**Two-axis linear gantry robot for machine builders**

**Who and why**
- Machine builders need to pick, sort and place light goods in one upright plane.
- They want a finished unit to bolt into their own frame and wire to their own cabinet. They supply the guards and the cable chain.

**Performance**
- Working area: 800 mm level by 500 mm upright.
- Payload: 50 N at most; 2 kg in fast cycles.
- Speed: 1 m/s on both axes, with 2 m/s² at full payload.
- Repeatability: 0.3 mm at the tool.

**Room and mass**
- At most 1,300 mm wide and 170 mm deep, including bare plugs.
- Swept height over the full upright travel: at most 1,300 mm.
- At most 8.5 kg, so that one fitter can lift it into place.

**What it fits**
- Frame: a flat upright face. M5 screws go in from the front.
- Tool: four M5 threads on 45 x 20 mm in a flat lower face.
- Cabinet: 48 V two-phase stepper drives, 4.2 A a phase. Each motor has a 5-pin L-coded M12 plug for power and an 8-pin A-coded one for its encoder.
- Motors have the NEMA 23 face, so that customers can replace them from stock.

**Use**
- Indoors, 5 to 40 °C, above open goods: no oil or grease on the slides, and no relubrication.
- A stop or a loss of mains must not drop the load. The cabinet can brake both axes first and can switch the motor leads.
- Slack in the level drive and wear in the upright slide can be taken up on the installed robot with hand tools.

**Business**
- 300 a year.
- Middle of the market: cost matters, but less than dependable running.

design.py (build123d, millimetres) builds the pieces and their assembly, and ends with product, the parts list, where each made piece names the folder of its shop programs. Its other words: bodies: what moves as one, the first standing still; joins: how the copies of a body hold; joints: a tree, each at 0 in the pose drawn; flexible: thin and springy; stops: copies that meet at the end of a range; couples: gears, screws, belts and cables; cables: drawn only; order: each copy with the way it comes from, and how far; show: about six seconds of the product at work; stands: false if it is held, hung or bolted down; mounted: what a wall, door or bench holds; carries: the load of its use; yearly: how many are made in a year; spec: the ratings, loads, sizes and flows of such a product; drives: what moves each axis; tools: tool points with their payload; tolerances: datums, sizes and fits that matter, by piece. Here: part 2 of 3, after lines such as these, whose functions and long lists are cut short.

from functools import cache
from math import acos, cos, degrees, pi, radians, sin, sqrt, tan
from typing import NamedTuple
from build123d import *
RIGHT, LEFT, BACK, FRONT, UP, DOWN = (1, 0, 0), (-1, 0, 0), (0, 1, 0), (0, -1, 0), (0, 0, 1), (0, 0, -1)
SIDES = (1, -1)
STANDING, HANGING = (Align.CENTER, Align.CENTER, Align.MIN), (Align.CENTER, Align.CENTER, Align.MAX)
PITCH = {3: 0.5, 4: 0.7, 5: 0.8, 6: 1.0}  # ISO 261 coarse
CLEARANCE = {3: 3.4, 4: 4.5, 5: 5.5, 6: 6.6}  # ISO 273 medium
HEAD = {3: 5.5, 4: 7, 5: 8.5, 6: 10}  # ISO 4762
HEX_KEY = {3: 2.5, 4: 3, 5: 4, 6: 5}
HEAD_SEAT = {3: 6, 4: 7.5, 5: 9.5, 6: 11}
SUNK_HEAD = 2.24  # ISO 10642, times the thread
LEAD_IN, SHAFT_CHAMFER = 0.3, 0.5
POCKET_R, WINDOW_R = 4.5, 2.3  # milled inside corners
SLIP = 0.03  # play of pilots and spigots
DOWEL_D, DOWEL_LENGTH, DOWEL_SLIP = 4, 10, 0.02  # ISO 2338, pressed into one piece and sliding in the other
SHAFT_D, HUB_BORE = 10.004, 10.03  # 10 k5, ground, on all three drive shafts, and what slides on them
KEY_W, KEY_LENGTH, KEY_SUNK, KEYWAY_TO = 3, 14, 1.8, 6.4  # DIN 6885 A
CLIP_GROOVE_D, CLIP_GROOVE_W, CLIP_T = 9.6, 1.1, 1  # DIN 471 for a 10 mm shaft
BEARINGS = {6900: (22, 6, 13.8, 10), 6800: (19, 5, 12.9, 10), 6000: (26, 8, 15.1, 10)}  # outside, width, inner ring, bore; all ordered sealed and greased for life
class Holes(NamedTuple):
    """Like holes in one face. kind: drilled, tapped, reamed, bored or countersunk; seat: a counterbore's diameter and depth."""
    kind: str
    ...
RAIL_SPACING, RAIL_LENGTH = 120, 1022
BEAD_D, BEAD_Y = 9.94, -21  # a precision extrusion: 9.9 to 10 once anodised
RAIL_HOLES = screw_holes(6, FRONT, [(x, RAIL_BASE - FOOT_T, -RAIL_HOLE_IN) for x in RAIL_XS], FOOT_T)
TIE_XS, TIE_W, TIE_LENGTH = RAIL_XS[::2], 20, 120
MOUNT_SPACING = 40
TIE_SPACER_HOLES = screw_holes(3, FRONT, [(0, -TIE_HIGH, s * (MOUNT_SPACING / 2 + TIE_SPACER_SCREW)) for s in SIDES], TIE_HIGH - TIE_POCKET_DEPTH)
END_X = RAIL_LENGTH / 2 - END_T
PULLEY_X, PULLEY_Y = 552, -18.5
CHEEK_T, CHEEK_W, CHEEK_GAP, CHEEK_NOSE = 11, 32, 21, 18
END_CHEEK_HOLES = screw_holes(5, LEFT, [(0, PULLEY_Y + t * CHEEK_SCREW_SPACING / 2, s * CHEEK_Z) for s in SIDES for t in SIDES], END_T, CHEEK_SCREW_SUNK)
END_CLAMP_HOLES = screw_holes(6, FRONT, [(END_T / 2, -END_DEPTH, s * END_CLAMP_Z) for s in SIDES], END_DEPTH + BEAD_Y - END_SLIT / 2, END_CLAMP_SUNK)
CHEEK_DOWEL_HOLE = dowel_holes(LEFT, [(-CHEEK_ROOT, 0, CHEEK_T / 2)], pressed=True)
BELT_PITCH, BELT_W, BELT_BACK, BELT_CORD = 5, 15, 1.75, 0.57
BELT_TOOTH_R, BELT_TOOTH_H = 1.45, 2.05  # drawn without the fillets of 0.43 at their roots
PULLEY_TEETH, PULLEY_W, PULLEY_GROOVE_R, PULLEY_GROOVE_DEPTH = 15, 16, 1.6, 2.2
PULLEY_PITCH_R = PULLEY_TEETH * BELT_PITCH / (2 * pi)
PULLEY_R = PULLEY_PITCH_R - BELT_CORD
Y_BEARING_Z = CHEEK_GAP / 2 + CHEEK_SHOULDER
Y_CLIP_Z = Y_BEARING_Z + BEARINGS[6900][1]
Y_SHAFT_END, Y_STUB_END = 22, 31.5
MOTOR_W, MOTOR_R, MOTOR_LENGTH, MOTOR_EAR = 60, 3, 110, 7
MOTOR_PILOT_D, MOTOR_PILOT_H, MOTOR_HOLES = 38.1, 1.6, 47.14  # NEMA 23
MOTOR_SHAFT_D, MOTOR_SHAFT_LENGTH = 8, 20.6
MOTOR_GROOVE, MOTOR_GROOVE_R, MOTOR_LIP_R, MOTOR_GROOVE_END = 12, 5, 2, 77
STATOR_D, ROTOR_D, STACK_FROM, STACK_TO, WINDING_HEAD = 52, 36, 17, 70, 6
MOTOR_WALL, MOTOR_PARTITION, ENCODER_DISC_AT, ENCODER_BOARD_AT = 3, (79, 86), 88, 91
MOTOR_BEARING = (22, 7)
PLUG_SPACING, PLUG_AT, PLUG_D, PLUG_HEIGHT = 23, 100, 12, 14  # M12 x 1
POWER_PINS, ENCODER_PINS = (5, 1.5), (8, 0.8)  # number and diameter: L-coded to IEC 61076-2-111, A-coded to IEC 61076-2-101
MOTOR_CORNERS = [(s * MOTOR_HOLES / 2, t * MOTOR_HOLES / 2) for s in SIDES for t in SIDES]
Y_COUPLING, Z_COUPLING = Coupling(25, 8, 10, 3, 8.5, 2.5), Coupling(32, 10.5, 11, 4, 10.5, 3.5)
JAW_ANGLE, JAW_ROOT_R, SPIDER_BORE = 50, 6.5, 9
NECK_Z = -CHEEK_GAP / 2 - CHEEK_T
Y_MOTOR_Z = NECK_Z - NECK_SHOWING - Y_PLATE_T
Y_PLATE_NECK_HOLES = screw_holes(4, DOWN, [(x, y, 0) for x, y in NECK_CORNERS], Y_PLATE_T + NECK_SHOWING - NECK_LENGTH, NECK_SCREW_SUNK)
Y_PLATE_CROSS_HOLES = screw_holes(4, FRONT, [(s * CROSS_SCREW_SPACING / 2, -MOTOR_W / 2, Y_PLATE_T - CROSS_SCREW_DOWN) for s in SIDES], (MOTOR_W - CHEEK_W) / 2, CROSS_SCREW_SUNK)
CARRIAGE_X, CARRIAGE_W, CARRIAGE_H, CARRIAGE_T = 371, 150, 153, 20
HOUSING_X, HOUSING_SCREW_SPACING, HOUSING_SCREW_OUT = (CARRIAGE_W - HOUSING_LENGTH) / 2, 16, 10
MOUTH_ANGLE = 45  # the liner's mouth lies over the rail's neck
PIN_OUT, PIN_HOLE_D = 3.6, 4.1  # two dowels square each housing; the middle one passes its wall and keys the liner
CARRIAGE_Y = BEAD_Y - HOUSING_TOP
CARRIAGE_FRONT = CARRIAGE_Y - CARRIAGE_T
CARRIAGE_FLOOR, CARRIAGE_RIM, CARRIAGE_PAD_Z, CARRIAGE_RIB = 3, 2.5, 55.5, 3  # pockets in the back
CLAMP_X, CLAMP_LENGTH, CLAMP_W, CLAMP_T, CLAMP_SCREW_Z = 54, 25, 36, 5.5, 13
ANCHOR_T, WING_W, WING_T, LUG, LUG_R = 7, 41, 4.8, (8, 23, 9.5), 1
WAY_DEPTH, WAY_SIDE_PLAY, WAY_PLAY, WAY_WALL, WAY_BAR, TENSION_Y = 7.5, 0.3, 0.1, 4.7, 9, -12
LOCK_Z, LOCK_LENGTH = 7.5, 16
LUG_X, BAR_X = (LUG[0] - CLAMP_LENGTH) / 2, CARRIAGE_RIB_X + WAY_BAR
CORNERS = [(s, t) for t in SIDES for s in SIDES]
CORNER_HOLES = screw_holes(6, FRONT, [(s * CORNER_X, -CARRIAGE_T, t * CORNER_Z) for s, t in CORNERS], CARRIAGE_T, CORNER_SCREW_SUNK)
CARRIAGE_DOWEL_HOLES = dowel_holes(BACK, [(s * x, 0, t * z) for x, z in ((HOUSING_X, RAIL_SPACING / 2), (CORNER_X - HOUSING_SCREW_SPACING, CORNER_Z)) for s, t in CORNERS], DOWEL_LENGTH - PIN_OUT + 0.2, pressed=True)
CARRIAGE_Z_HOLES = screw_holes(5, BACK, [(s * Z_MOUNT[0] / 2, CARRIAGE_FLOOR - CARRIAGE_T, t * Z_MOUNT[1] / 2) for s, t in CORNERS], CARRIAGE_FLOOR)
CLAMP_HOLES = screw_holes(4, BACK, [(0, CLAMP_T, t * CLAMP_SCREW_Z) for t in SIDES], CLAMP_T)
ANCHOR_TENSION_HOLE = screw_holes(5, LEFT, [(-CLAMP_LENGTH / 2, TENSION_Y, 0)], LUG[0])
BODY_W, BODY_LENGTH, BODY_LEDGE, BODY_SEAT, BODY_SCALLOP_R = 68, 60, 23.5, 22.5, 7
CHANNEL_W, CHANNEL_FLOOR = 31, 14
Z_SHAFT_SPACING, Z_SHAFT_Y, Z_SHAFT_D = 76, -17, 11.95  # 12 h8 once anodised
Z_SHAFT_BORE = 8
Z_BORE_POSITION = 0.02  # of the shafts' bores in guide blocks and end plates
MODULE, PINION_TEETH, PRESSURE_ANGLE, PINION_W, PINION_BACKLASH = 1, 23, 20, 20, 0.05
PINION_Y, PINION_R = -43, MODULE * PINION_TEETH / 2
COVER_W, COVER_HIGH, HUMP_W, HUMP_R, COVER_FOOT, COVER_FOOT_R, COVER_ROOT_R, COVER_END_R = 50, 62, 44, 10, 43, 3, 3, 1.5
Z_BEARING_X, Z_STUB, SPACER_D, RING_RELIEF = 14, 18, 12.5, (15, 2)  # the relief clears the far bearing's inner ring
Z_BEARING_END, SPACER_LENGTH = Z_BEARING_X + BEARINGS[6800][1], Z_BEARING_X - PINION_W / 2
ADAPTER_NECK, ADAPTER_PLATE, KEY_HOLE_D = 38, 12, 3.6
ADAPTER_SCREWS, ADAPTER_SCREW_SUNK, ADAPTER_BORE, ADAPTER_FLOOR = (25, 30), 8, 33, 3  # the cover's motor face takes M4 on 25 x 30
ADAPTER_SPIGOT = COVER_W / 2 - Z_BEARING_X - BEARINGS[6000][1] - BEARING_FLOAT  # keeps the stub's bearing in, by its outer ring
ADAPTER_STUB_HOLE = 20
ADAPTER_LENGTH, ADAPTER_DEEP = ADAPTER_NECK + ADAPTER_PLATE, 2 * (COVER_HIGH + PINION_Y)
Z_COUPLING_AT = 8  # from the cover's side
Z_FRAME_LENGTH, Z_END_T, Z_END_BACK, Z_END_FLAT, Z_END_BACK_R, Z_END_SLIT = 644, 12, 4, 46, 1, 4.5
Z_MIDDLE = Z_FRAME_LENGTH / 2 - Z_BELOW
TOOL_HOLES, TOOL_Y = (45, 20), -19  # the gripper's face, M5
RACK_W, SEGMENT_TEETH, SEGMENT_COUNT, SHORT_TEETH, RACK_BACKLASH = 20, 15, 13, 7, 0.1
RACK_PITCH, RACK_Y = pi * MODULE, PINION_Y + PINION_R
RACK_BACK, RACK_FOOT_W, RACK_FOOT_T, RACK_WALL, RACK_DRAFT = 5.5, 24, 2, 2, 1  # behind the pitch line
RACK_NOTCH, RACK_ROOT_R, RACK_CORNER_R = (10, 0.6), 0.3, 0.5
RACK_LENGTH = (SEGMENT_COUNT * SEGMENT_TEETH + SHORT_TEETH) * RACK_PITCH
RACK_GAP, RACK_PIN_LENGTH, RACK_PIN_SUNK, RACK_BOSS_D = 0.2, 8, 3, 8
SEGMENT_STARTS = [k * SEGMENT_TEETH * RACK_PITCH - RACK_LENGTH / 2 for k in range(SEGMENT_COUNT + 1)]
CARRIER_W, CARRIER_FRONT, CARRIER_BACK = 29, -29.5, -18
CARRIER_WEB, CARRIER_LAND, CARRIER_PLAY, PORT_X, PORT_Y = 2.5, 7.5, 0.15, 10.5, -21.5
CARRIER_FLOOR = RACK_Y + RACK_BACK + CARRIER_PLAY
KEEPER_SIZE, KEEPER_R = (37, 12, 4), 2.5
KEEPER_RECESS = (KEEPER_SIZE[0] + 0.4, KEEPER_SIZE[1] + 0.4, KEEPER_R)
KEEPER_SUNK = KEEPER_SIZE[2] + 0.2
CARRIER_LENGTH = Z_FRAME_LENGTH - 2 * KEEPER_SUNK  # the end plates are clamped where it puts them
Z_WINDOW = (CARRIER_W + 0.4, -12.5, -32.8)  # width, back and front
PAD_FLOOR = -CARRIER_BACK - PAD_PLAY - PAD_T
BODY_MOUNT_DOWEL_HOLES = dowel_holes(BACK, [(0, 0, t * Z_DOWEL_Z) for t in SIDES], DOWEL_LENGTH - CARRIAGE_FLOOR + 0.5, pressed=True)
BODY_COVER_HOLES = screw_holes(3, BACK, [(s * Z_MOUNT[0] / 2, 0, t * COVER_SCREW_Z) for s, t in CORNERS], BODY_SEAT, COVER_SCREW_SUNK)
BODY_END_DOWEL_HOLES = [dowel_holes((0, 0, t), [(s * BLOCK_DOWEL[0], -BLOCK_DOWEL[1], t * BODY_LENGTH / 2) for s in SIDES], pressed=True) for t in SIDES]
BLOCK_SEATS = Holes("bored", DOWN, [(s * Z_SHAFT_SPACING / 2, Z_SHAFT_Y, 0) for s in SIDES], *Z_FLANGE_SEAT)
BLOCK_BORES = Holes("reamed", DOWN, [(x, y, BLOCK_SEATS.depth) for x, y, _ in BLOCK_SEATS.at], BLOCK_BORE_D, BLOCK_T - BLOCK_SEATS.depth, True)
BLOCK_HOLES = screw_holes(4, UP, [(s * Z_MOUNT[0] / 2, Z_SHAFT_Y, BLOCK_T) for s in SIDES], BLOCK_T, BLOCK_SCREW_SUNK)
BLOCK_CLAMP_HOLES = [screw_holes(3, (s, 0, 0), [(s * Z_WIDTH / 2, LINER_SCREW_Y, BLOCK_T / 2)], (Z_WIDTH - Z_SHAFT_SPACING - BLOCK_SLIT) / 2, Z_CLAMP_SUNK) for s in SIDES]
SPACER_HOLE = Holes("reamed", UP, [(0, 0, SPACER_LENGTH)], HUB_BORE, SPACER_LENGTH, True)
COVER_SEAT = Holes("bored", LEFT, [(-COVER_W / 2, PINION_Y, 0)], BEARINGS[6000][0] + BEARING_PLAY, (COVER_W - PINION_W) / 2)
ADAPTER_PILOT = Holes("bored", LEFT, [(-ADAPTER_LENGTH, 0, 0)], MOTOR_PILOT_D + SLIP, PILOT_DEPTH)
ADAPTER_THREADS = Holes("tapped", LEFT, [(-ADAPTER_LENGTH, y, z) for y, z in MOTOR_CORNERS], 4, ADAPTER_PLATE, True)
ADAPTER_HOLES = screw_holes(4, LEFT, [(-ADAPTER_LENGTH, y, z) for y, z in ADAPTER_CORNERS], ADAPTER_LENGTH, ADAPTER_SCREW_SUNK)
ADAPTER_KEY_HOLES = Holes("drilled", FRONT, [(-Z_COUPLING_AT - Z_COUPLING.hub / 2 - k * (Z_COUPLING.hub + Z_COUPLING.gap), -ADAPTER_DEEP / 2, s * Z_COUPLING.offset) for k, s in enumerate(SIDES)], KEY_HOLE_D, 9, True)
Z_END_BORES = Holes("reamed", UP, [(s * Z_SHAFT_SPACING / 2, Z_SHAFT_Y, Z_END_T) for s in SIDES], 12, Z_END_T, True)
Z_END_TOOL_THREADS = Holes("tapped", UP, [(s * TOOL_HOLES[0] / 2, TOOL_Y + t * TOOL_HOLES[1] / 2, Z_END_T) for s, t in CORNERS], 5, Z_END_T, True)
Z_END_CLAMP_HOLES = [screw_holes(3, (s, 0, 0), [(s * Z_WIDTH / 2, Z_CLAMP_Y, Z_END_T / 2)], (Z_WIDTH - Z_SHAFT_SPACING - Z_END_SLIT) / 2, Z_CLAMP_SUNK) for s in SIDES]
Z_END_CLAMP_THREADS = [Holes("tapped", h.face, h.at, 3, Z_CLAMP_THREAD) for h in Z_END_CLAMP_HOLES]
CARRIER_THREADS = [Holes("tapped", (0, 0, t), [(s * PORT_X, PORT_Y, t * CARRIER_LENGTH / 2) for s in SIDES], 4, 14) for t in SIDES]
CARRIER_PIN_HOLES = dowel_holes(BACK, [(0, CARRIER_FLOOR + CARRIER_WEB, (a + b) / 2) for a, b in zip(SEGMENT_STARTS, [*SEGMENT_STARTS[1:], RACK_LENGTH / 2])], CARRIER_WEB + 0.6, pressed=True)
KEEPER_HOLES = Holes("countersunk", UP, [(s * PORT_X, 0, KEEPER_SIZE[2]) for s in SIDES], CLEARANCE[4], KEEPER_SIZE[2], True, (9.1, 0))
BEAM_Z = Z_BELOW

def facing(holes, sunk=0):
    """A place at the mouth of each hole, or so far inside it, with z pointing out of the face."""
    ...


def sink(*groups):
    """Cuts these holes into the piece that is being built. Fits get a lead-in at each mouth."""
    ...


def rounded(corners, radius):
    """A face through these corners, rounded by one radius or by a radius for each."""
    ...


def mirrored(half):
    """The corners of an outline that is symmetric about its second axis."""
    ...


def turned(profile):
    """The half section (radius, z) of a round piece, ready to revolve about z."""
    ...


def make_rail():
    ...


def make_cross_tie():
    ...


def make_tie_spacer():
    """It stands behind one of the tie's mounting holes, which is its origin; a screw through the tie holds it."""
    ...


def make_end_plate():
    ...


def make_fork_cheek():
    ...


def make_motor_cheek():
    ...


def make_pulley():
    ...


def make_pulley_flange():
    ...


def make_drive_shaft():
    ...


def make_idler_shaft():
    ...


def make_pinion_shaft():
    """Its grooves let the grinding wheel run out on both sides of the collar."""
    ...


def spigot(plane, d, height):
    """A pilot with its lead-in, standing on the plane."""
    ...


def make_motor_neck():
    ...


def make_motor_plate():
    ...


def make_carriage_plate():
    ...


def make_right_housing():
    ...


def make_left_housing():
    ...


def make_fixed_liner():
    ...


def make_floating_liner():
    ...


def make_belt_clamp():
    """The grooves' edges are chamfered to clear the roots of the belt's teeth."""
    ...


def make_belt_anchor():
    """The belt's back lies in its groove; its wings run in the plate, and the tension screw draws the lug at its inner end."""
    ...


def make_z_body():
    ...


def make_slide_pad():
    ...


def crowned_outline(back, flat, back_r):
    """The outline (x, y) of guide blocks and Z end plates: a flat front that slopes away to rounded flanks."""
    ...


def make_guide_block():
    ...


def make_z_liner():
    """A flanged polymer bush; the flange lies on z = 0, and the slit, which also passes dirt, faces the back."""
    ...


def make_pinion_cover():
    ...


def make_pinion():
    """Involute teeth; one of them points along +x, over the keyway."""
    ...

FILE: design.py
def make_pinion_spacer():
    with BuildPart() as spacer:
        Cylinder(SPACER_D / 2, SPACER_LENGTH, align=STANDING)
        sink(SPACER_HOLE)
    return spacer.part


def make_z_adapter():
    with BuildPart() as adapter:
        with BuildSketch(Plane.YZ):
            RectangleRounded(ADAPTER_DEEP, HUMP_W, HUMP_R)
        extrude(amount=-ADAPTER_NECK)
        with BuildSketch(Plane.YZ.offset(-ADAPTER_NECK)):
            RectangleRounded(MOTOR_W, MOTOR_W, MOTOR_R)
        extrude(amount=-ADAPTER_PLATE)
        spigot(Plane.YZ, COVER_SEAT.d - SLIP, ADAPTER_SPIGOT)
        with Locations(Plane.YZ.offset(-ADAPTER_LENGTH)):
            Hole(ADAPTER_STUB_HOLE / 2)
            Hole(ADAPTER_BORE / 2, ADAPTER_LENGTH - ADAPTER_FLOOR)
        sink(ADAPTER_PILOT, ADAPTER_THREADS, ADAPTER_HOLES, ADAPTER_KEY_HOLES)
    return adapter.part


# ================================================================ Z frame
def make_z_shaft():
    with BuildPart() as shaft:
        with BuildSketch():
            Circle(Z_SHAFT_D / 2)
            Circle(Z_SHAFT_BORE / 2, mode=Mode.SUBTRACT)
        extrude(amount=Z_FRAME_LENGTH / 2, both=True)
        chamfer(shaft.edges().filter_by(GeomType.CIRCLE).group_by(SortBy.RADIUS)[-1], LEAD_IN)
    return shaft.part


def carrier_section():
    """Two flat lands behind, each over a screw port, and a T-slot in front for the rack's foot, as (x, y)."""
    lip = CARRIER_FLOOR - RACK_FOOT_T - 2 * CARRIER_PLAY
    side, slot, mouth = CARRIER_W / 2, RACK_FOOT_W / 2 + CARRIER_PLAY, RACK_W / 2 + 2 * CARRIER_PLAY
    half = [(side - CARRIER_LAND, CARRIER_FLOOR + CARRIER_WEB), (side - CARRIER_LAND, CARRIER_BACK), (side, CARRIER_BACK), (side, CARRIER_FRONT), (mouth, CARRIER_FRONT), (mouth, lip), (slot, lip), (slot, CARRIER_FLOOR)]
    radii = [0.5, 0.5, 0.5, 0.5, 0.4, 0.4, 0, 0]
    with BuildSketch() as section:
        add(rounded(mirrored(half), radii + radii[::-1]))
        with Locations(*[(s * PORT_X, PORT_Y) for s in SIDES]):
            Circle(CARRIER_THREADS[0].core[0] / 2, mode=Mode.SUBTRACT)
    return section.sketch


def make_rack_carrier():
    with BuildPart() as carrier:
        extrude(carrier_section(), CARRIER_LENGTH / 2, both=True)
        sink(*CARRIER_THREADS, CARRIER_PIN_HOLES)
    return carrier.part


def moulded_rack(teeth):
    """Pitch line on y = 0, teeth toward -y; it runs up from z = 0 and ends in the middle of a tooth gap."""
    length, foot, slope = teeth * RACK_PITCH, RACK_BACK - RACK_FOOT_T, tan(radians(PRESSURE_ANGLE))
    root, half_tooth = 1.25 * MODULE, RACK_PITCH / 4 - RACK_BACKLASH / 2
    crest = RACK_W / 2 - (foot + MODULE) * tan(radians(RACK_DRAFT))
    half = [(RACK_FOOT_W / 2, RACK_BACK), (RACK_FOOT_W / 2, foot), (RACK_W / 2, foot), (crest, -MODULE)]
    radii = [0, 0, RACK_CORNER_R, 0]
    gap = [(root, RACK_PITCH / 2 - half_tooth - root * slope), (-MODULE, RACK_PITCH / 2 - half_tooth + MODULE * slope)]
    with BuildPart() as segment:
        extrude(Plane.XY.offset(RACK_GAP / 2) * rounded(mirrored(half), radii + radii[::-1]), length - RACK_GAP, dir=UP)
        with BuildSketch(Plane.YZ):
            with Locations(*[(0, k * RACK_PITCH) for k in range(teeth + 1)]):
                add(rounded(gap + [(y, -z) for y, z in reversed(gap)], [RACK_ROOT_R, 0, 0, RACK_ROOT_R]))
        extrude(amount=RACK_W, both=True, mode=Mode.SUBTRACT)
        with BuildSketch(Plane.XZ.offset(-RACK_BACK)) as coring:  # cored from behind to an even wall, round the pin's boss and its rib
            with Locations((0, length / 2)):
                Rectangle(RACK_W - 2 * RACK_WALL, length - 2 * RACK_WALL)
                Rectangle(RACK_WALL, length, mode=Mode.SUBTRACT)
                Circle(RACK_BOSS_D / 2, mode=Mode.SUBTRACT)
            fillet(coring.vertices(), 1)
        extrude(amount=RACK_FOOT_T, mode=Mode.SUBTRACT)
        fillet(segment.edges(Select.LAST).group_by(Axis.Y)[0], RACK_CORNER_R)
        with BuildSketch(Plane.XZ):
            with Locations((0, 0), (0, length)):
                RectangleRounded(RACK_NOTCH[0], 2 * RACK_NOTCH[1], RACK_CORNER_R)
        extrude(amount=RACK_BACK, both=True, mode=Mode.SUBTRACT)
        sink(Holes("bored", BACK, [(0, RACK_BACK, length / 2)], DOWEL_D + DOWEL_SLIP, RACK_PIN_SUNK + 0.2))
    return segment.part


def make_rack_segment():
    return moulded_rack(SEGMENT_TEETH)


def make_short_segment():
    return moulded_rack(SHORT_TEETH)


def make_z_end_plate():
    width, back, front = Z_WINDOW
    with BuildPart() as plate:
        with BuildSketch():
            add(crowned_outline(Z_END_BACK, Z_END_FLAT, Z_END_BACK_R))
            with Locations((0, (back + front) / 2)):
                RectangleRounded(width, back - front, WINDOW_R, mode=Mode.SUBTRACT)
            with Locations(*[(s * Z_SHAFT_SPACING / 2, Z_SHAFT_Y) for s in SIDES]):
                Rectangle(Z_END_SLIT, -Z_SHAFT_Y, align=(Align.CENTER, Align.MIN), mode=Mode.SUBTRACT)
        extrude(amount=Z_END_T, dir=UP)
        with BuildSketch(Plane.XY.offset(Z_END_T)):
            with Locations((0, PORT_Y)):
                RectangleRounded(*KEEPER_RECESS)
        extrude(amount=-KEEPER_SUNK, mode=Mode.SUBTRACT)
        sink(Z_END_BORES, Z_END_TOOL_THREADS, *Z_END_CLAMP_HOLES, *Z_END_CLAMP_THREADS)
    return plate.part


def make_rack_keeper():
    with BuildPart() as keeper:
        with BuildSketch():
            RectangleRounded(*KEEPER_SIZE[:2], KEEPER_R)
        extrude(amount=KEEPER_SIZE[2])
        sink(KEEPER_HOLES)
    return keeper.part


# ================================================================ Bought parts
def hex_socket(key, top, depth):
    with BuildSketch() as socket:
        RegularPolygon(key / 2, 6, major_radius=False)
    extrude(Plane.XY.offset(top) * socket.sketch, -depth, mode=Mode.SUBTRACT)


@cache
def make_cap_screw(m, length):
    tip, edge = 0.12 * m, 0.1 * m
    with BuildPart() as screw:
        revolve(turned([(0, -length), (m / 2 - tip, -length), (m / 2, tip - length), (m / 2, 0), (HEAD[m] / 2, 0), (HEAD[m] / 2, m - edge), (HEAD[m] / 2 - edge, m), (0, m)]), Axis.Z)
        hex_socket(HEX_KEY[m], m, 0.55 * m)
    return screw.part


def make_countersunk_screw(m, length):
    tip, head = 0.1 * m, SUNK_HEAD * m / 2
    with BuildPart() as screw:
        revolve(turned([(0, -length), (m / 2 - tip, -length), (m / 2, tip - length), (m / 2, m / 2 - head), (head, 0), (0, 0)]), Axis.Z)
        hex_socket(HEX_KEY[m - 1], 0, 0.44 * m)
    return screw.part


def make_set_screw(m, length):
    tip = 0.12 * m
    with BuildPart() as screw:
        revolve(turned([(0, -length), (m / 2 - tip, -length), (m / 2, tip - length), (m / 2, 0), (0, 0)]), Axis.Z)
        hex_socket(m / 2, 0, 0.6 * m)
    return screw.part


def make_dowel(length=DOWEL_LENGTH):
    with BuildPart() as dowel:
        Cylinder(DOWEL_D / 2, length, align=STANDING)
        chamfer(dowel.edges().filter_by(GeomType.CIRCLE), 0.1 * DOWEL_D)
    return dowel.part


def make_key():
    with BuildPart() as key:
        with BuildSketch(Plane.YZ.offset(SHAFT_D / 2 - KEY_SUNK)):
            SlotOverall(KEY_LENGTH, KEY_W, rotation=90)
        extrude(amount=KEY_W)
    return key.part


def make_circlip():
    with BuildPart() as clip:
        with BuildSketch():
            with Locations((-0.3, 0)):
                Circle(CLIP_GROOVE_D / 2 + 1.5)
            with Locations((6.2, 2), (6.2, -2)):
                Circle(1.6)
                Circle(0.75, mode=Mode.SUBTRACT)
            Circle(CLIP_GROOVE_D / 2, mode=Mode.SUBTRACT)
            Rectangle(SHAFT_D, 1.2, align=(Align.MIN, Align.CENTER), mode=Mode.SUBTRACT)
        extrude(amount=CLIP_T)
    return clip.part


def ring(outside, bore, low, high):
    with BuildPart() as part:
        with BuildSketch(Plane.XY.offset(low)):
            Circle(outside / 2)
            Circle(bore / 2, mode=Mode.SUBTRACT)
        extrude(amount=high - low)
    return part.part


def make_inner_ring(size):
    return ring(*BEARINGS[size][2:], 0, BEARINGS[size][1])


def make_outer_ring(size):
    outside, width, inner, _ = BEARINGS[size]
    with BuildPart() as part:
        add(ring(outside, inner + 0.2, 0, width))
        chamfer(part.edges().filter_by(GeomType.CIRCLE).group_by(SortBy.RADIUS)[-1], 0.3)
    return part.part


BELT_RUN = 2 * PULLEY_X
BELT_WRAP = pi * PULLEY_PITCH_R
BELT_START = PULLEY_X - CARRIAGE_X - CLAMP_X  # from the tooth in the middle of the right clamp to the idler


def belt_point(along, radius):
    """The point so far along the pitch line from where the front run meets the idler, at this radius from the pulleys' axes."""
    along %= 2 * (BELT_RUN + BELT_WRAP)
    side, along = (1, along) if along < BELT_RUN + BELT_WRAP else (-1, along - BELT_RUN - BELT_WRAP)
    angle = min(along, BELT_WRAP) / PULLEY_PITCH_R
    return side * (PULLEY_X + radius * sin(angle) - max(along - BELT_WRAP, 0)), -side * radius * cos(angle)


def make_belt():
    """An open length whose two ends lie in the clamps."""
    teeth, reach = round((2 * (BELT_RUN + BELT_WRAP) - 2 * CLAMP_X) / BELT_PITCH), CLAMP_X // BELT_PITCH
    with BuildPart() as belt:
        with BuildSketch():
            SlotCenterToCenter(BELT_RUN, 2 * (PULLEY_R + BELT_BACK))
            SlotCenterToCenter(BELT_RUN, 2 * PULLEY_R, mode=Mode.SUBTRACT)
            with Locations(*[belt_point(k * BELT_PITCH - BELT_START, PULLEY_R - BELT_TOOTH_H + BELT_TOOTH_R) for k in range(-reach, teeth + reach + 1)]):
                Circle(BELT_TOOTH_R)
        extrude(amount=BELT_W / 2, both=True)
    return belt.part


def jaws(coupling, count, start):
    """The coupling's jaws, seen along its axis."""
    wedge = [(0, 0), *[(coupling.d * cos(radians(JAW_ANGLE / 2)), s * coupling.d * sin(radians(JAW_ANGLE / 2))) for s in (-1, 1)]]
    with BuildSketch() as sketch:
        with PolarLocations(0, count, start):
            add(rounded(wedge, 0))
        Circle(JAW_ROOT_R, mode=Mode.SUBTRACT)
        Circle(coupling.d / 2, mode=Mode.INTERSECT)
    return sketch.sketch


def make_coupling_hub(coupling, bore):
    """The jaws stand on z = 0 and point up; the slit lies toward +x, and the clamp screw comes from -y."""
    mouth = [(coupling.offset, -coupling.seat, -coupling.hub / 2)]
    with BuildPart() as hub:
        with BuildSketch():
            Circle(coupling.d / 2)
            Circle(bore / 2, mode=Mode.SUBTRACT)
            Rectangle(coupling.d, 1, align=(Align.MIN, Align.CENTER), mode=Mode.SUBTRACT)
        extrude(amount=-coupling.hub)
        extrude(jaws(coupling, 2, 45), coupling.gap - 1, dir=UP)
        with Locations(*facing(Holes("tapped", FRONT, mouth, coupling.screw, coupling.d))):
            Hole(coupling.screw / 2)
            Hole(CLEARANCE[coupling.screw] / 2, coupling.seat)
            Cylinder(HEAD_SEAT[coupling.screw] / 2, coupling.d, align=STANDING, mode=Mode.SUBTRACT)
    return hub.part


def make_spider(coupling):
    with BuildPart() as spider:
        with BuildSketch():
            Circle(coupling.d / 2 - 0.5)
            Circle(SPIDER_BORE / 2, mode=Mode.SUBTRACT)
            add(jaws(coupling, 4, 45), mode=Mode.SUBTRACT)
        extrude(amount=coupling.gap)
    return spider.part


LEAD_WAY = (0, -21)  # where the windings' leads pass the partition


def motor_groove(s, t):
    """The section of the groove in one corner of the case, with its rounded lips."""
    face, wall, lip, out = MOTOR_W / 2, MOTOR_W / 2 - MOTOR_GROOVE, MOTOR_W / 2 - MOTOR_GROOVE - 2 * MOTOR_LIP_R, MOTOR_W / 2 + 1
    corners = [(out, out), (lip, out), (lip, face), (wall, face), (wall, wall), (face, wall), (face, lip), (out, lip)]
    return rounded([(s * x, t * y) for x, y in corners], [0, 0, 0, MOTOR_LIP_R, MOTOR_GROOVE_R, MOTOR_LIP_R, 0, 0])


def make_motor_case():
    """The flange is z = 0 and the plugs face -y. The front grooves run out in ramps before the plugs."""
    with BuildPart() as case:
        with BuildSketch():
            RectangleRounded(MOTOR_W, MOTOR_W, MOTOR_R)
        extrude(amount=-MOTOR_LENGTH)
        for s in SIDES:
            extrude(Plane.XY.offset(-MOTOR_EAR) * motor_groove(s, 1), MOTOR_LENGTH, dir=DOWN, mode=Mode.SUBTRACT)
            extrude(Plane.XY.offset(-MOTOR_EAR) * motor_groove(s, -1), MOTOR_GROOVE_END - MOTOR_EAR, dir=DOWN, mode=Mode.SUBTRACT)
            extrude(Plane.XY.offset(-MOTOR_GROOVE_END) * motor_groove(s, -1), 2 * MOTOR_GROOVE, dir=(s, -1, -1), mode=Mode.SUBTRACT)
        with Locations(*MOTOR_CORNERS):
            Hole(CLEARANCE[4] / 2, MOTOR_EAR)
        spigot(Plane.XY, MOTOR_PILOT_D, MOTOR_PILOT_H)
        with Locations(*[Plane((s * PLUG_SPACING / 2, -MOTOR_W / 2, -PLUG_AT), z_dir=FRONT) for s in SIDES]):
            Cylinder(PLUG_D / 2 + 2.5, 1, align=STANDING)
            Hole(PLUG_D / 2 - 1, 2 * MOTOR_WALL)
        for d, low, high in [(STATOR_D, MOTOR_PARTITION[0], MOTOR_BEARING[1] + 2), (MOTOR_BEARING[0], MOTOR_PARTITION[1], 2), (MOTOR_SHAFT_D + 0.2, 2, -MOTOR_PILOT_H)]:
            with Locations((0, 0, -low)):
                Cylinder(d / 2, low - high, align=STANDING, mode=Mode.SUBTRACT)
        with BuildSketch(Plane.XY.offset(-MOTOR_PARTITION[1])):
            Circle(STATOR_D / 2)
            with Locations((0, MOTOR_WALL - MOTOR_W / 2)):
                Rectangle(2 * MOTOR_GROOVE + PLUG_SPACING, MOTOR_W / 2, align=(Align.CENTER, Align.MIN))
        extrude(amount=MOTOR_PARTITION[1] + MOTOR_WALL - MOTOR_LENGTH, mode=Mode.SUBTRACT)
        with Locations((*LEAD_WAY, -MOTOR_PARTITION[1])):
            Cylinder(4, MOTOR_PARTITION[1] - MOTOR_PARTITION[0], align=STANDING, mode=Mode.SUBTRACT)
        with Locations(*[(s * 16, 0, -MOTOR_PARTITION[1]) for s in SIDES]):
            Cylinder(2, ENCODER_BOARD_AT - MOTOR_PARTITION[1], align=HANGING)
    return case.part


def make_motor_stator():
    """The lamination stack with its eight poles."""
    with BuildPart() as stator:
        with BuildSketch(Plane.XY.offset(-STACK_TO)):
            Circle(STATOR_D / 2)
            Circle(STATOR_D / 2 - 2.5, mode=Mode.SUBTRACT)
            with PolarLocations(STATOR_D / 2 - 5, 8):
                Rectangle(8, 7)
            Circle(ROTOR_D / 2 + 0.1, mode=Mode.SUBTRACT)
        extrude(amount=STACK_TO - STACK_FROM)
    return stator.part


def make_motor_winding():
    """Eight coils, joined by their heads at both ends of the stack."""
    outside, bore = STATOR_D - 5.2, ROTOR_D + 2
    with BuildPart() as winding:
        add(ring(outside, bore, -STACK_TO - WINDING_HEAD, WINDING_HEAD - STACK_FROM))
        with Locations((0, 0, -STACK_TO)):
            with PolarLocations(STATOR_D / 2 - 5, 8):
                Box(10, 7, STACK_TO - STACK_FROM, align=STANDING, mode=Mode.SUBTRACT)
    return winding.part


def make_motor_rotor():
    """Shaft with its flat, three magnet stacks and the encoder's disc."""
    stack = (STACK_TO - STACK_FROM + 2) / 3
    with BuildPart() as rotor:
        with Locations((0, 0, MOTOR_SHAFT_LENGTH)):
            Cylinder(MOTOR_SHAFT_D / 2, MOTOR_SHAFT_LENGTH + ENCODER_DISC_AT + 1, align=HANGING)
        chamfer(rotor.edges().sort_by(Axis.Z)[-1], SHAFT_CHAMFER)
        with Locations((MOTOR_SHAFT_D / 2 - 0.5, 0, MOTOR_SHAFT_LENGTH)):
            Box(1, MOTOR_SHAFT_D, 15, align=(Align.MIN, Align.CENTER, Align.MAX), mode=Mode.SUBTRACT)
        with Locations(*[(0, 0, -STACK_FROM - k * stack) for k in range(3)]):
            Cylinder(ROTOR_D / 2, stack - 2, align=HANGING)
        with Locations((0, 0, -ENCODER_DISC_AT)):
            Cylinder(13, 0.6, align=HANGING)
    return rotor.part


def make_motor_bearing():
    return ring(MOTOR_BEARING[0], MOTOR_SHAFT_D + 0.06, 0, MOTOR_BEARING[1])


def make_encoder_board():
    """A round board with the optical reader on one side, the line driver and the lead's socket on the other."""
    with BuildPart() as board:
        with Locations((0, 0, -ENCODER_BOARD_AT)):
            Cylinder(19, 1.6, align=HANGING)
            with Locations((0, 11, 0)):
                Box(8, 6, 1.8, align=STANDING)
            with Locations((0, 4, -1.6)):
                Box(10, 4, 1.6, align=HANGING)
            with Locations((PLUG_SPACING / 2, -4, -1.6)):
                Box(8, 5, 6, align=HANGING)
    return board.part


def make_plug(pins, pin_d):
    """An M12 panel plug along z, with its coding key; it stands on z = 0."""
    with BuildPart() as plug:
        with BuildSketch():
            RegularPolygon(PLUG_D / 2 + 0.5, 6, major_radius=False)
        extrude(amount=3)
        spigot(Plane.XY, PLUG_D, PLUG_HEIGHT)
        Cylinder(PLUG_D / 2 - 1, MOTOR_WALL + 1, align=HANGING)
        with BuildSketch(Plane.XY.offset(PLUG_HEIGHT)):
            Circle(4.6)
            with PolarLocations(4.4, 1, 45):
                Circle(0.7, mode=Mode.SUBTRACT)
        extrude(amount=-9, mode=Mode.SUBTRACT)
        with BuildSketch(Plane.XY.offset(PLUG_HEIGHT - 9)):
            Circle(pin_d / 2)
            with PolarLocations(2.6, pins - 1):
                Circle(pin_d / 2)
        extrude(amount=7)
    return plug.part


# ================================================================ Places
BEAM = Pos(0, 0, BEAM_Z)
FLIP, ALONG_X = Rot(0, 180, 0), Rot(0, 90, 0)  # FLIP keeps the front in front; ALONG_X lays z along +x
BOTH = [Location(), FLIP]
CARRIAGE = BEAM * Pos(CARRIAGE_X, CARRIAGE_Y, 0)
Z_HOUSING = BEAM * Pos(CARRIAGE_X, CARRIAGE_FRONT, 0)
Z_FRAME = Z_HOUSING * Pos(0, 0, Z_MIDDLE)
RAILS = [BEAM * turn * Pos(0, BEAD_Y, RAIL_SPACING / 2) for turn in BOTH]
TIES = [BEAM * Pos(x, 0, 0) for x in TIE_XS]
TIE_SPACERS = [place * turn * Pos(0, 0, MOUNT_SPACING / 2) for place in TIES for turn in BOTH]
ENDS = [BEAM * turn * Pos(END_X, 0, 0) for turn in BOTH[::-1]]  # drive end, idler end
PULLEY_AXES = [BEAM * Pos(s * PULLEY_X, PULLEY_Y, 0) for s in (-1, 1)]
FORKS = [PULLEY_AXES[0] * Rot(0, 0, 180), PULLEY_AXES[1]]
CHEEKS = [fork * Rot(turn, 0, 0) * Pos(0, 0, CHEEK_GAP / 2) for fork in FORKS for turn in (180, 0)]  # the motor cheek comes first
PULLEYS = [axis * Rot(0, 0, start - degrees((BELT_START + run) % BELT_PITCH / PULLEY_PITCH_R)) for axis, start, run in zip(PULLEY_AXES, (90, -90), (BELT_RUN + BELT_WRAP, 0))]
NECK, Y_MOTOR = PULLEY_AXES[0] * Pos(0, 0, NECK_Z), PULLEY_AXES[0] * Pos(0, 0, Y_MOTOR_Z)
HOUSINGS = [rail * Pos(t * CARRIAGE_X + hand * HOUSING_X, 0, 0) for rail, t in zip(RAILS, SIDES) for hand in SIDES]
CLAMPS = [CARRIAGE * turn * Pos(CLAMP_X, 0, 0) for turn in BOTH]
BLOCKS = [Z_HOUSING * turn * Pos(0, 0, BODY_LENGTH / 2) for turn in BOTH]
Z_ENDS = [Z_FRAME * turn * Pos(0, 0, Z_FRAME_LENGTH / 2 - Z_END_T) for turn in BOTH]
KEEPERS = [Z_FRAME * turn * Pos(0, PORT_Y, CARRIER_LENGTH / 2) for turn in BOTH]
SEGMENTS = [Z_FRAME * Pos(0, RACK_Y, z) for z in SEGMENT_STARTS]
PINION_AXIS = Z_HOUSING * Pos(0, PINION_Y, 0) * ALONG_X
PINION = PINION_AXIS * Rot(0, 0, 90 + degrees((Z_MIDDLE - RACK_LENGTH / 2) % RACK_PITCH / PINION_R))
STUB_BEARING, FAR_BEARING = PINION_AXIS * FLIP * Pos(0, 0, Z_BEARING_X), PINION_AXIS * Pos(0, 0, Z_BEARING_X)
ADAPTER = Z_HOUSING * Pos(-COVER_W / 2, PINION_Y, 0)
Z_MOTOR = ADAPTER * Pos(-ADAPTER_LENGTH, 0, 0) * ALONG_X
MOTORS = [Y_MOTOR, Z_MOTOR]
Y_STUB_HUB = PULLEY_AXES[0] * Pos(0, 0, -Y_STUB_END) * Rot(180, 0, 0)
Z_STUB_HUB = ADAPTER * Pos(-Z_COUPLING_AT - Z_COUPLING.hub, 0, 0) * Rot(0, -90, 0)
Y_MOTOR_HUB, Z_MOTOR_HUB = Y_STUB_HUB * Pos(0, 0, Y_COUPLING.gap) * FLIP, Z_STUB_HUB * Pos(0, 0, Z_COUPLING.gap) * FLIP


def seated(places, holes, sunk=None):
    """Where the screws of these holes bear, on each of the placed pieces."""
    depth = sunk if sunk is not None else holes.seat[1] if holes.seat else 0
    return [place * mouth for place in places for mouth in facing(holes, depth)]


def either_side(places, distance):
    """Two places on each shaft, so far from its middle, with z pointing outward."""
    return [place * Rot(turn, 0, 0) * Pos(0, 0, distance) for place in places for turn in (180, 0)]


def hub_screw(hub, coupling):
    return hub * Plane((coupling.offset, -coupling.seat, -coupling.hub / 2), z_dir=FRONT).location


if __name__ == "__main__":
    rail, tie, spacer, end_plate, cheek, pulley, flange = make_rail(), make_cross_tie(), make_tie_spacer(), make_end_plate(), make_fork_cheek(), make_pulley(), make_pulley_flange()

    right_housing, left_housing, fixed, floating, clamp = make_right_housing(), make_left_housing(), make_fixed_liner(), make_floating_liner(), make_belt_clamp()
    anchor, block, z_liner, z_shaft, segment = make_belt_anchor(), make_guide_block(), make_z_liner(), make_z_shaft(), make_rack_segment()
    z_end, keeper, dowel, key, clip, rack_pin = make_z_end_plate(), make_rack_keeper(), make_dowel(), make_key(), make_circlip(), make_dowel(RACK_PIN_LENGTH)
    case, stator, winding, rotor, bearing, board = make_motor_case(), make_motor_stator(), make_motor_winding(), make_motor_rotor(), make_motor_bearing(), make_encoder_board()
    power_plug, encoder_plug, screw, sunk_screw = make_plug(*POWER_PINS), make_plug(*ENCODER_PINS), make_cap_screw, make_countersunk_screw(4, 16)
    assembly = Compound(children=[
        *[place * rail for place in RAILS],  # Rail
        *[place * tie for place in TIES],  # Cross tie
        *[place * spacer for place in TIE_SPACERS],  # Tie spacer
        *[place * screw(3, 25) for place in seated(TIES, TIE_SPACER_HOLES)],  # Spacer screw
        *[place * screw(6, 16) for place in seated(RAILS, RAIL_HOLES._replace(at=RAIL_HOLES.at[::2]))],  # Rail screw
        *[place * end_plate for place in ENDS],  # End plate
        *[place * screw(6, 25) for place in seated(ENDS, END_CLAMP_HOLES)],  # End clamp screw
        CHEEKS[0] * make_motor_cheek(),  # Motor cheek-1
        *[place * cheek for place in CHEEKS[1:]],  # Fork cheek
        *[place * dowel for place in seated(CHEEKS, CHEEK_DOWEL_HOLE, DOWEL_LENGTH / 2)],  # Cheek dowel
        *[place * screw(5, 20) for place in seated(ENDS, END_CHEEK_HOLES)],  # Cheek screw
        PULLEYS[0] * make_drive_shaft(),  # Drive shaft-1
        PULLEYS[1] * make_idler_shaft(),  # Idler shaft-1
        *[place * key for place in [*PULLEYS, PINION]],  # Key
        *[place * pulley for place in PULLEYS],  # Pulley
        *[place * flange for place in either_side(PULLEYS, PULLEY_W / 2)],  # Pulley flange
        *[place * make_inner_ring(6900) for place in either_side(PULLEY_AXES, Y_BEARING_Z)],  # Pulley bearing inner
        *[place * make_outer_ring(6900) for place in either_side(PULLEY_AXES, Y_BEARING_Z)],  # Pulley bearing outer
        *[place * clip for place in either_side(PULLEYS, Y_CLIP_Z)],  # Circlip
        BEAM * Pos(0, PULLEY_Y, 0) * make_belt(),  # Belt-1
        NECK * make_motor_neck(),  # Motor neck-1
        Y_MOTOR * make_motor_plate(),  # Motor plate-1
        *[place * screw(4, 35) for place in seated([Y_MOTOR], Y_PLATE_NECK_HOLES)],  # Neck screw
        *[place * screw(4, 14) for place in seated([Y_MOTOR], Y_PLATE_CROSS_HOLES)],  # Cross screw
        Y_STUB_HUB * make_coupling_hub(Y_COUPLING, SHAFT_D),  # Y stub hub-1
        Y_STUB_HUB * make_spider(Y_COUPLING),  # Y spider-1
        Y_MOTOR_HUB * make_coupling_hub(Y_COUPLING, MOTOR_SHAFT_D),  # Y motor hub-1
        *[hub_screw(hub, Y_COUPLING) * screw(3, 10) for hub in (Y_STUB_HUB, Y_MOTOR_HUB)],  # Y hub screw
        CARRIAGE * make_carriage_plate(),  # Carriage plate-1
        *[place * right_housing for place in HOUSINGS[::2]],  # Right housing
        *[place * left_housing for place in HOUSINGS[1::2]],  # Left housing
        *[place * ALONG_X * Rot(0, 0, MOUTH_ANGLE) * fixed for place in HOUSINGS[2:]],  # Fixed liner
        *[place * ALONG_X * Rot(0, 0, MOUTH_ANGLE) * floating for place in HOUSINGS[:2]],  # Floating liner
        *[place * dowel for place in seated([CARRIAGE], CARRIAGE_DOWEL_HOLES, DOWEL_LENGTH - PIN_OUT)],  # Housing dowel
        *[place * screw(6, 25) for place in seated([CARRIAGE], CORNER_HOLES)],  # Corner screw
        *[place * anchor for place in CLAMPS],  # Belt anchor
        *[place * clamp for place in CLAMPS],  # Belt clamp
        *[place * screw(4, 12) for place in seated(CLAMPS, CLAMP_HOLES)],  # Belt clamp screw
        *[place * FLIP * screw(5, 25) for place in seated(CLAMPS, ANCHOR_TENSION_HOLE, LUG[0])],  # Tension screw
        *[place * Plane((BAR_X - CLAMP_X + LOCK_LENGTH, TENSION_Y, LOCK_Z), z_dir=RIGHT).location * make_set_screw(4, LOCK_LENGTH) for place in CLAMPS],  # Lock screw
        Z_HOUSING * make_z_body(),  # Z body-1
        *[place * dowel for place in seated([Z_HOUSING], BODY_MOUNT_DOWEL_HOLES, DOWEL_LENGTH - CARRIAGE_FLOOR) + [p for holes in BODY_END_DOWEL_HOLES for p in seated([Z_HOUSING], holes, DOWEL_LENGTH / 2)]],  # Body dowel
        *[place * screw(5, 12) for place in seated([CARRIAGE], CARRIAGE_Z_HOLES)],  # Body screw
        Z_HOUSING * Plane.XZ.offset(PAD_FLOOR).location * make_slide_pad(),  # Slide pad-1
        *[place * block for place in BLOCKS],  # Guide block
        *[place * Pos(at) * z_liner for place in BLOCKS for at in BLOCK_SEATS.at],  # Z liner
        *[place * screw(4, 25) for place in seated(BLOCKS, BLOCK_HOLES)],  # Block screw
        *[place * screw(3, 16) for at in BLOCKS for holes in BLOCK_CLAMP_HOLES for place in seated([at], holes)],  # Liner screw
        Z_HOUSING * make_pinion_cover(),  # Pinion cover-1
        *[place * screw(3, 25) for place in seated([Z_HOUSING], BODY_COVER_HOLES)],  # Cover screw
        PINION * make_pinion(),  # Pinion-1
        PINION * make_pinion_shaft(),  # Pinion shaft-1
        PINION_AXIS * Pos(0, 0, PINION_W / 2) * make_pinion_spacer(),  # Pinion spacer-1
        STUB_BEARING * make_inner_ring(6000),  # Stub bearing inner-1
        STUB_BEARING * make_outer_ring(6000),  # Stub bearing outer-1
        FAR_BEARING * make_inner_ring(6800),  # Pinion bearing inner-1
        FAR_BEARING * make_outer_ring(6800),  # Pinion bearing outer-1
        ADAPTER * make_z_adapter(),  # Z adapter-1
        *[place * screw(4, 50) for place in seated([ADAPTER], ADAPTER_HOLES)],  # Adapter screw
        Z_STUB_HUB * make_coupling_hub(Z_COUPLING, SHAFT_D),  # Z stub hub-1
        Z_STUB_HUB * make_spider(Z_COUPLING),  # Z spider-1
        Z_MOTOR_HUB * make_coupling_hub(Z_COUPLING, MOTOR_SHAFT_D),  # Z motor hub-1
        *[hub_screw(hub, Z_COUPLING) * screw(4, 12) for hub in (Z_STUB_HUB, Z_MOTOR_HUB)],  # Z hub screw
        *[Z_FRAME * Pos(x, y, 0) * z_shaft for x, y, _ in BLOCK_BORES.at],  # Z shaft
        Z_FRAME * make_rack_carrier(),  # Rack carrier-1
        *[place * segment for place in SEGMENTS[:-1]],  # Rack segment
        SEGMENTS[-1] * make_short_segment(),  # Short segment-1
        *[place * rack_pin for place in seated([Z_FRAME], CARRIER_PIN_HOLES, CARRIER_WEB + CARRIER_PLAY + RACK_PIN_SUNK)],  # Rack pin
        *[place * z_end for place in Z_ENDS],  # Z end plate
        *[place * screw(3, 16) for end in Z_ENDS for holes in Z_END_CLAMP_HOLES for place in seated([end], holes)],  # Shaft clamp screw
        *[place * keeper for place in KEEPERS],  # Rack keeper
        *[place * sunk_screw for place in seated(KEEPERS, KEEPER_HOLES, KEEPER_HOLES.seat[0] / 2 - SUNK_HEAD * 2)],  # Keeper screw
        *[place * case for place in MOTORS],  # Motor case
        *[place * stator for place in MOTORS],  # Motor stator
        *[place * winding for place in MOTORS],  # Motor winding
        *[place * rotor for place in MOTORS],  # Motor rotor
        *[place * Pos(0, 0, -z) * bearing for place in MOTORS for z in (MOTOR_BEARING[1] + 2, MOTOR_PARTITION[1])],  # Motor bearing
        *[place * board for place in MOTORS],  # Motor encoder
        *[place * Plane((-PLUG_SPACING / 2, -MOTOR_W / 2 - 1, -PLUG_AT), z_dir=FRONT).location * power_plug for place in MOTORS],  # Power plug
        *[place * Plane((PLUG_SPACING / 2, -MOTOR_W / 2 - 1, -PLUG_AT), z_dir=FRONT).location * encoder_plug for place in MOTORS],  # Encoder plug
        *[place * Pos(x, y, -MOTOR_EAR) * FLIP * screw(4, 16) for place in MOTORS for x, y in MOTOR_CORNERS],  # Motor screw
    ])


# ================================================================ Product
def each(name, *numbers):
    """The names of these copies; with one number, of the first so many."""
    return [f"{name}-{n}" for n in (numbers if len(numbers) > 1 else range(1, numbers[0] + 1))]


def put(copies, way=None, travel=0, **more):
    return {"put": [copies] if isinstance(copies, str) else copies, **({"from": list(way), "travel": travel} if way else {}), **more}


def point(place, at=(0, 0, 0)):
    return [round(v, 3) for v in (place * Pos(*at)).position]


def made(name, material, finish, **more):
    return {name: {"folder": name.lower().replace(" ", "_"), "material": material, "finish": finish, **more}}


def bought_hub(name, coupling, grams):
    thread = {"male": False, "d": coupling.screw, "pitch": PITCH[coupling.screw], "from": [coupling.offset, 0.5, -coupling.hub / 2], "to": [coupling.offset, coupling.d / 2 - 3, -coupling.hub / 2]}
    return {"bought": name, "material": "aluminium", "finish": "aluminium", "grams": grams, "threads": [thread]}


def shaft_bores(thickness, *datums):
    """The drawing's limits for a piece that spaces the two Z shafts."""
    bores = [{"at": [s * Z_SHAFT_SPACING / 2, Z_SHAFT_Y, thickness / 2], "size": "H7", "position": Z_BORE_POSITION} for s in SIDES]
    return {"general": "ISO 2768-mK", "datums": [[0, -CHANNEL_FLOOR / 2, 0], *datums], "features": bores}


def belt_end(n, way):
    """With the belt threaded, a clamp goes in past the end of the carriage and down on the teeth; its anchor is then drawn up and locked from the side."""
    return [put(f"Belt clamp-{n}", path=[[0, 3, 0], [36 * way[0], 0, 0], [0, 0, 27], [0, -30, 0]]), put(each("Belt clamp screw", 2 * n - 1, 2 * n), BACK, 45), put([f"Tension screw-{n}", f"Lock screw-{n}"], way, 55)]


def pulley_end(n, name, shaft, cheeks, inward):
    """One end of the beam, built aside: shaft, pulley, cheeks and bearings, then the end plate."""
    low, high = 2 * n - 1, 2 * n
    key_way = (PULLEYS[n - 1] * Pos(1, 0, 0)).position - PULLEYS[n - 1].position
    steps = [put(shaft), put(f"Key-{n}", key_way, 6), put(f"Pulley-{n}", UP, 35)]
    for k, cheek, way in zip((low, high), cheeks, (DOWN, UP)):
        steps += [put(f"Pulley flange-{k}", way, 30), put(cheek, way, 30), put([f"Pulley bearing inner-{k}", f"Pulley bearing outer-{k}"], way, 25), put(f"Circlip-{k}", way, 20)]
    steps += [put(each("Cheek dowel", low, high), inward, 12), put(f"End plate-{n}", inward, 12), put(each("Cheek screw", *range(4 * n - 3, 4 * n + 1)), inward, 30)]
    return {"group": name, "steps": steps}


def motor_parts(n):
    return [f"{name}-{n}" for name in ("Motor case", "Motor stator", "Motor winding", "Motor rotor", "Motor encoder", "Power plug", "Encoder plug")] + each("Motor bearing", 2 * n - 1, 2 * n)


def motor_screws(n, way):
    """The screws drop into the corner grooves from the side, and go in along them."""
    steps = []
    for k, (_, y) in enumerate(MOTOR_CORNERS):
        steps.append(put(f"Motor screw-{4 * n - 3 + k}", path=[[18 * v for v in way], [0, 14 if y > 0 else -14, 0]]))
    return steps


def motor_leads(body, motor):
    """Inside the motor: the phases from the power plug to the windings, and the encoder's lead to its board."""
    def lead(d, finish, *way):
        return {"d": d, "finish": finish, "through": [[body, point(motor, p), list((motor * Pos(*heading)).position - motor.position)] for p, heading in way]}
    wall, (x, y) = MOTOR_WALL - MOTOR_W / 2, LEAD_WAY
    phases = [lead(1.6, finish, ((-PLUG_SPACING / 2 + s * 2.6, wall, -PLUG_AT + t * 1.5), BACK), ((x + s * 1.5, y + t * 1.5 - 0.5, -MOTOR_PARTITION[1]), UP), ((x + s * 1.5, y + t * 1.5 - 0.5, -STACK_TO - WINDING_HEAD), UP))
              for (s, t), finish in zip(CORNERS, ("brown plastic", "white plastic", "blue plastic", "black plastic"))]
    return phases + [lead(2.5, "grey plastic", ((PLUG_SPACING / 2, wall, -PLUG_AT), BACK), ((PLUG_SPACING / 2, -6.5, -ENCODER_BOARD_AT - 4.6), BACK))]


ALLOY, PROFILE, STAINLESS, ACETAL = "aluminium 6061-T6", "aluminium 6063-T6", "stainless steel 303", "acetal (POM)"
BEARING_GRADE = "bearing grade with solid lubricant"  # liners and pad, such as iglidur J: friction 0.15 at most on hard anodising, PV 0.34 MPa m/s; worked as acetal
BLACK, GREY, HARD, LINER = "#3b3b3b anodised aluminium", "#707070 anodised aluminium", "#626262 anodised aluminium", "#d8c878 plastic"
MOTOR = "stepper motor NEMA 23 XL, 60 mm flange, 48 V 4.2 A 3.5 Nm, with 500 line encoder and M12 plugs (power L-coded), IP65"
Y_CLAW, Z_CLAW = "claw coupling 25 x 26, clamp hubs 8 and 10, 98 Shore A", "claw coupling 32 x 32, clamp hubs 8 and 10, 98 Shore A"
# All screws are set with medium-strength thread locker; the tension, lock and liner screws, which are set again in service, have a nylon patch
SCREWS = {"Rail screw": "M6x16", "Spacer screw": "M3x25", "End clamp screw": "M6x25", "Cheek screw": "M5x20", "Neck screw": "M4x35", "Cross screw": "M4x14", "Y hub screw": "M3x10", "Corner screw": "M6x25",
          "Belt clamp screw": "M4x12", "Tension screw": "M5x25", "Body screw": "M5x12", "Block screw": "M4x25", "Liner screw": "M3x16", "Cover screw": "M3x25", "Adapter screw": "M4x50",
          "Z hub screw": "M4x12", "Shaft clamp screw": "M3x16", "Motor screw": "M4x16"}
LINED = list(zip(each("Floating liner", 2) + each("Fixed liner", 2), [f"{hand} housing-{n}" for n in (1, 2) for hand in ("Right", "Left")]))
RUNNING_TORQUE, HOLDING_TORQUE, TOP_SPEED, PAYLOAD_NEWTONS = 1200, 3500, 1000, 50  # N mm at 800 rpm on 48 V, N mm at rest, mm/s, N
TOOL_POINT = point(Z_ENDS[1], (0, TOOL_Y, Z_END_T))

product = {
    "name": "Two-axis line robot 800 x 500",
    "yearly": 300,
    "pieces": {
        **made("Rail", PROFILE, HARD), **made("Cross tie", ALLOY, BLACK), **made("Tie spacer", ALLOY, BLACK), **made("End plate", ALLOY, BLACK),
        **made("Fork cheek", ALLOY, BLACK), **made("Motor cheek", ALLOY, BLACK), **made("Pulley", ALLOY, "aluminium"), **made("Pulley flange", ALLOY, "aluminium"),
        **made("Drive shaft", STAINLESS, "stainless steel"), **made("Idler shaft", STAINLESS, "stainless steel"),
        **made("Motor neck", ALLOY, BLACK), **made("Motor plate", ALLOY, BLACK),
        **made("Carriage plate", ALLOY, GREY), **made("Right housing", PROFILE, GREY), **made("Left housing", PROFILE, GREY),
        **made("Fixed liner", ACETAL, LINER, grade=BEARING_GRADE), **made("Floating liner", ACETAL, LINER, grade=BEARING_GRADE),
        **made("Belt anchor", ALLOY, GREY), **made("Belt clamp", ALLOY, GREY),
        **made("Z body", ALLOY, BLACK), **made("Slide pad", ACETAL, LINER, grade=BEARING_GRADE), **made("Guide block", ALLOY, BLACK), **made("Z liner", ACETAL, "#5a5a5a plastic", grade=BEARING_GRADE),
        **made("Pinion cover", ALLOY, BLACK), **made("Pinion", STAINLESS, "stainless steel"), **made("Pinion shaft", STAINLESS, "stainless steel"),
        **made("Pinion spacer", ALLOY, "aluminium"), **made("Z adapter", ALLOY, BLACK),
        **made("Z shaft", ALLOY, "#8a8a8a anodised aluminium"), **made("Rack carrier", PROFILE, BLACK),
        **made("Rack segment", ACETAL, "#747474 plastic"), **made("Short segment", ACETAL, "#747474 plastic"),
        **made("Z end plate", ALLOY, BLACK), **made("Rack keeper", "stainless steel 304", "stainless steel"),
        **{name: {"bought": f"ISO4762 {size}", "finish": "zinc steel"} for name, size in SCREWS.items()},
        "Keeper screw": {"bought": "ISO10642 M4x16", "finish": "zinc steel"}, "Lock screw": {"bought": f"ISO4026 M4x{LOCK_LENGTH}", "finish": "zinc steel"},
        **{name: {"bought": f"ISO2338 {DOWEL_D}x{DOWEL_LENGTH}"} for name in ("Cheek dowel", "Housing dowel", "Body dowel")},
        "Rack pin": {"bought": f"ISO2338 {DOWEL_D}x{RACK_PIN_LENGTH}"},
        "Key": {"bought": "parallel key DIN 6885 A 3x3x14", "material": "steel C45", "finish": "steel", "grams": 1},
        "Circlip": {"bought": "circlip DIN 471 10x1", "material": "spring steel", "finish": "blackened steel", "grams": 0.4, "flexible": True},
        "Pulley bearing inner": {"bought": "BEARING 6900"}, "Pulley bearing outer": {"bought": "BEARING 6900"},
        "Pinion bearing inner": {"bought": "BEARING 6800"}, "Pinion bearing outer": {"bought": "BEARING 6800"},
        "Stub bearing inner": {"bought": "BEARING 6000"}, "Stub bearing outer": {"bought": "BEARING 6000"},
        "Belt": {"bought": "toothed belt HTD 5M, 15 wide, glass cord, open length 2200", "material": "rubber CR", "finish": "#121212 rubber", "grams": 125},
        "Y stub hub": bought_hub(Y_CLAW, Y_COUPLING, 11), "Y motor hub": bought_hub(Y_CLAW, Y_COUPLING, 12),
        "Z stub hub": bought_hub(Z_CLAW, Z_COUPLING, 22), "Z motor hub": bought_hub(Z_CLAW, Z_COUPLING, 23),
        "Y spider": {"bought": Y_CLAW, "material": "TPU", "finish": "red plastic", "grams": 2},
        "Z spider": {"bought": Z_CLAW, "material": "TPU", "finish": "red plastic", "grams": 4},
        "Motor case": {"bought": MOTOR, "material": "aluminium", "finish": "#3b3b3b paint", "grams": 470},  # the motor's 1.5 kg is shared out among its parts by estimate
        "Motor stator": {"bought": MOTOR, "material": "steel", "finish": "steel", "grams": 300},
        "Motor winding": {"bought": MOTOR, "material": "copper", "finish": "copper", "grams": 230},
        "Motor rotor": {"bought": MOTOR, "material": "steel", "finish": "steel", "grams": 440},
        "Motor bearing": {"bought": MOTOR, "material": "steel", "finish": "steel", "grams": 12},
        "Motor encoder": {"bought": MOTOR, "material": "FR4", "finish": "green plastic", "grams": 10},
        "Power plug": {"bought": MOTOR, "material": "brass", "finish": "nickel", "grams": 13},
        "Encoder plug": {"bought": MOTOR, "material": "brass", "finish": "nickel", "grams": 13},
    },
    "bodies": {
        "beam": each("Rail", 2),
        "carriage": ["Carriage plate-1", *each("Right housing", 2), *each("Left housing", 2), *each("Fixed liner", 2), *each("Floating liner", 2), *each("Housing dowel", 8), *each("Corner screw", 4),
                     *each("Belt anchor", 2), *each("Belt clamp", 2), *each("Belt clamp screw", 4), *each("Tension screw", 2), *each("Lock screw", 2), "Z body-1", *each("Body dowel", 6), *each("Body screw", 4), "Slide pad-1",
                     *each("Guide block", 2), *each("Z liner", 4), *each("Block screw", 4), *each("Liner screw", 4), "Pinion cover-1", *each("Cover screw", 4), "Stub bearing outer-1", "Pinion bearing outer-1",
                     "Z adapter-1", *each("Adapter screw", 4), *[c for c in motor_parts(2) if "rotor" not in c], *each("Motor screw", 5, 6, 7, 8)],
        "z frame": [*each("Z shaft", 2), "Rack carrier-1", *each("Rack segment", SEGMENT_COUNT), "Short segment-1", *each("Rack pin", SEGMENT_COUNT + 1),
                    *each("Z end plate", 2), *each("Shaft clamp screw", 4), *each("Rack keeper", 2), *each("Keeper screw", 4)],
        "y drive": ["Drive shaft-1", "Key-1", "Pulley-1", *each("Pulley flange", 2), *each("Pulley bearing inner", 2), *each("Circlip", 2), "Y stub hub-1", "Y spider-1", "Y motor hub-1", *each("Y hub screw", 2), "Motor rotor-1"],
        "idler": ["Idler shaft-1", "Key-2", "Pulley-2", *each("Pulley flange", 3, 4), *each("Pulley bearing inner", 3, 4), *each("Circlip", 3, 4)],
        "z drive": ["Pinion shaft-1", "Key-3", "Pinion-1", "Pinion spacer-1", "Stub bearing inner-1", "Pinion bearing inner-1", "Z stub hub-1", "Z spider-1", "Z motor hub-1", *each("Z hub screw", 2), "Motor rotor-2"],
    },
    "joins": [
        *[[plate, rail, "clamp"] for plate in each("End plate", 2) for rail in each("Rail", 2)],
        *[[plate, shaft, "clamp"] for plate in each("Z end plate", 2) for shaft in each("Z shaft", 2)],
        *[[f"Guide block-{n}", sleeve, "clamp"] for n in (1, 2) for sleeve in each("Z liner", 2 * n - 1, 2 * n)],
        ["Y stub hub-1", "Drive shaft-1", "clamp"], ["Y motor hub-1", "Motor rotor-1", "clamp"], ["Z stub hub-1", "Pinion shaft-1", "clamp"], ["Z motor hub-1", "Motor rotor-2", "clamp"],
        *[[ring_, shaft, "press"] for ring_, shaft in zip(each("Pulley bearing inner", 4), ["Drive shaft-1"] * 2 + ["Idler shaft-1"] * 2)],
        *[[ring_, "Pinion shaft-1", "press"] for ring_ in ("Stub bearing inner-1", "Pinion bearing inner-1")],
        *[[clip_, shaft, "snap"] for clip_, shaft in zip(each("Circlip", 4), ["Drive shaft-1"] * 2 + ["Idler shaft-1"] * 2)],
        *[[pin, cheek_, "press"] for pin, cheek_ in zip(each("Cheek dowel", 4), ["Motor cheek-1", *each("Fork cheek", 3)])],
        *[[pin, "Carriage plate-1", "press"] for pin in each("Housing dowel", 8)],
        *[[pin, "Rack carrier-1", "press"] for pin in each("Rack pin", SEGMENT_COUNT + 1)],
        *[[pin, "Z body-1", "press"] for pin in each("Body dowel", 6)],
        *[[sleeve, seat, "press"] for sleeve, seat in LINED[2:]],
    ],
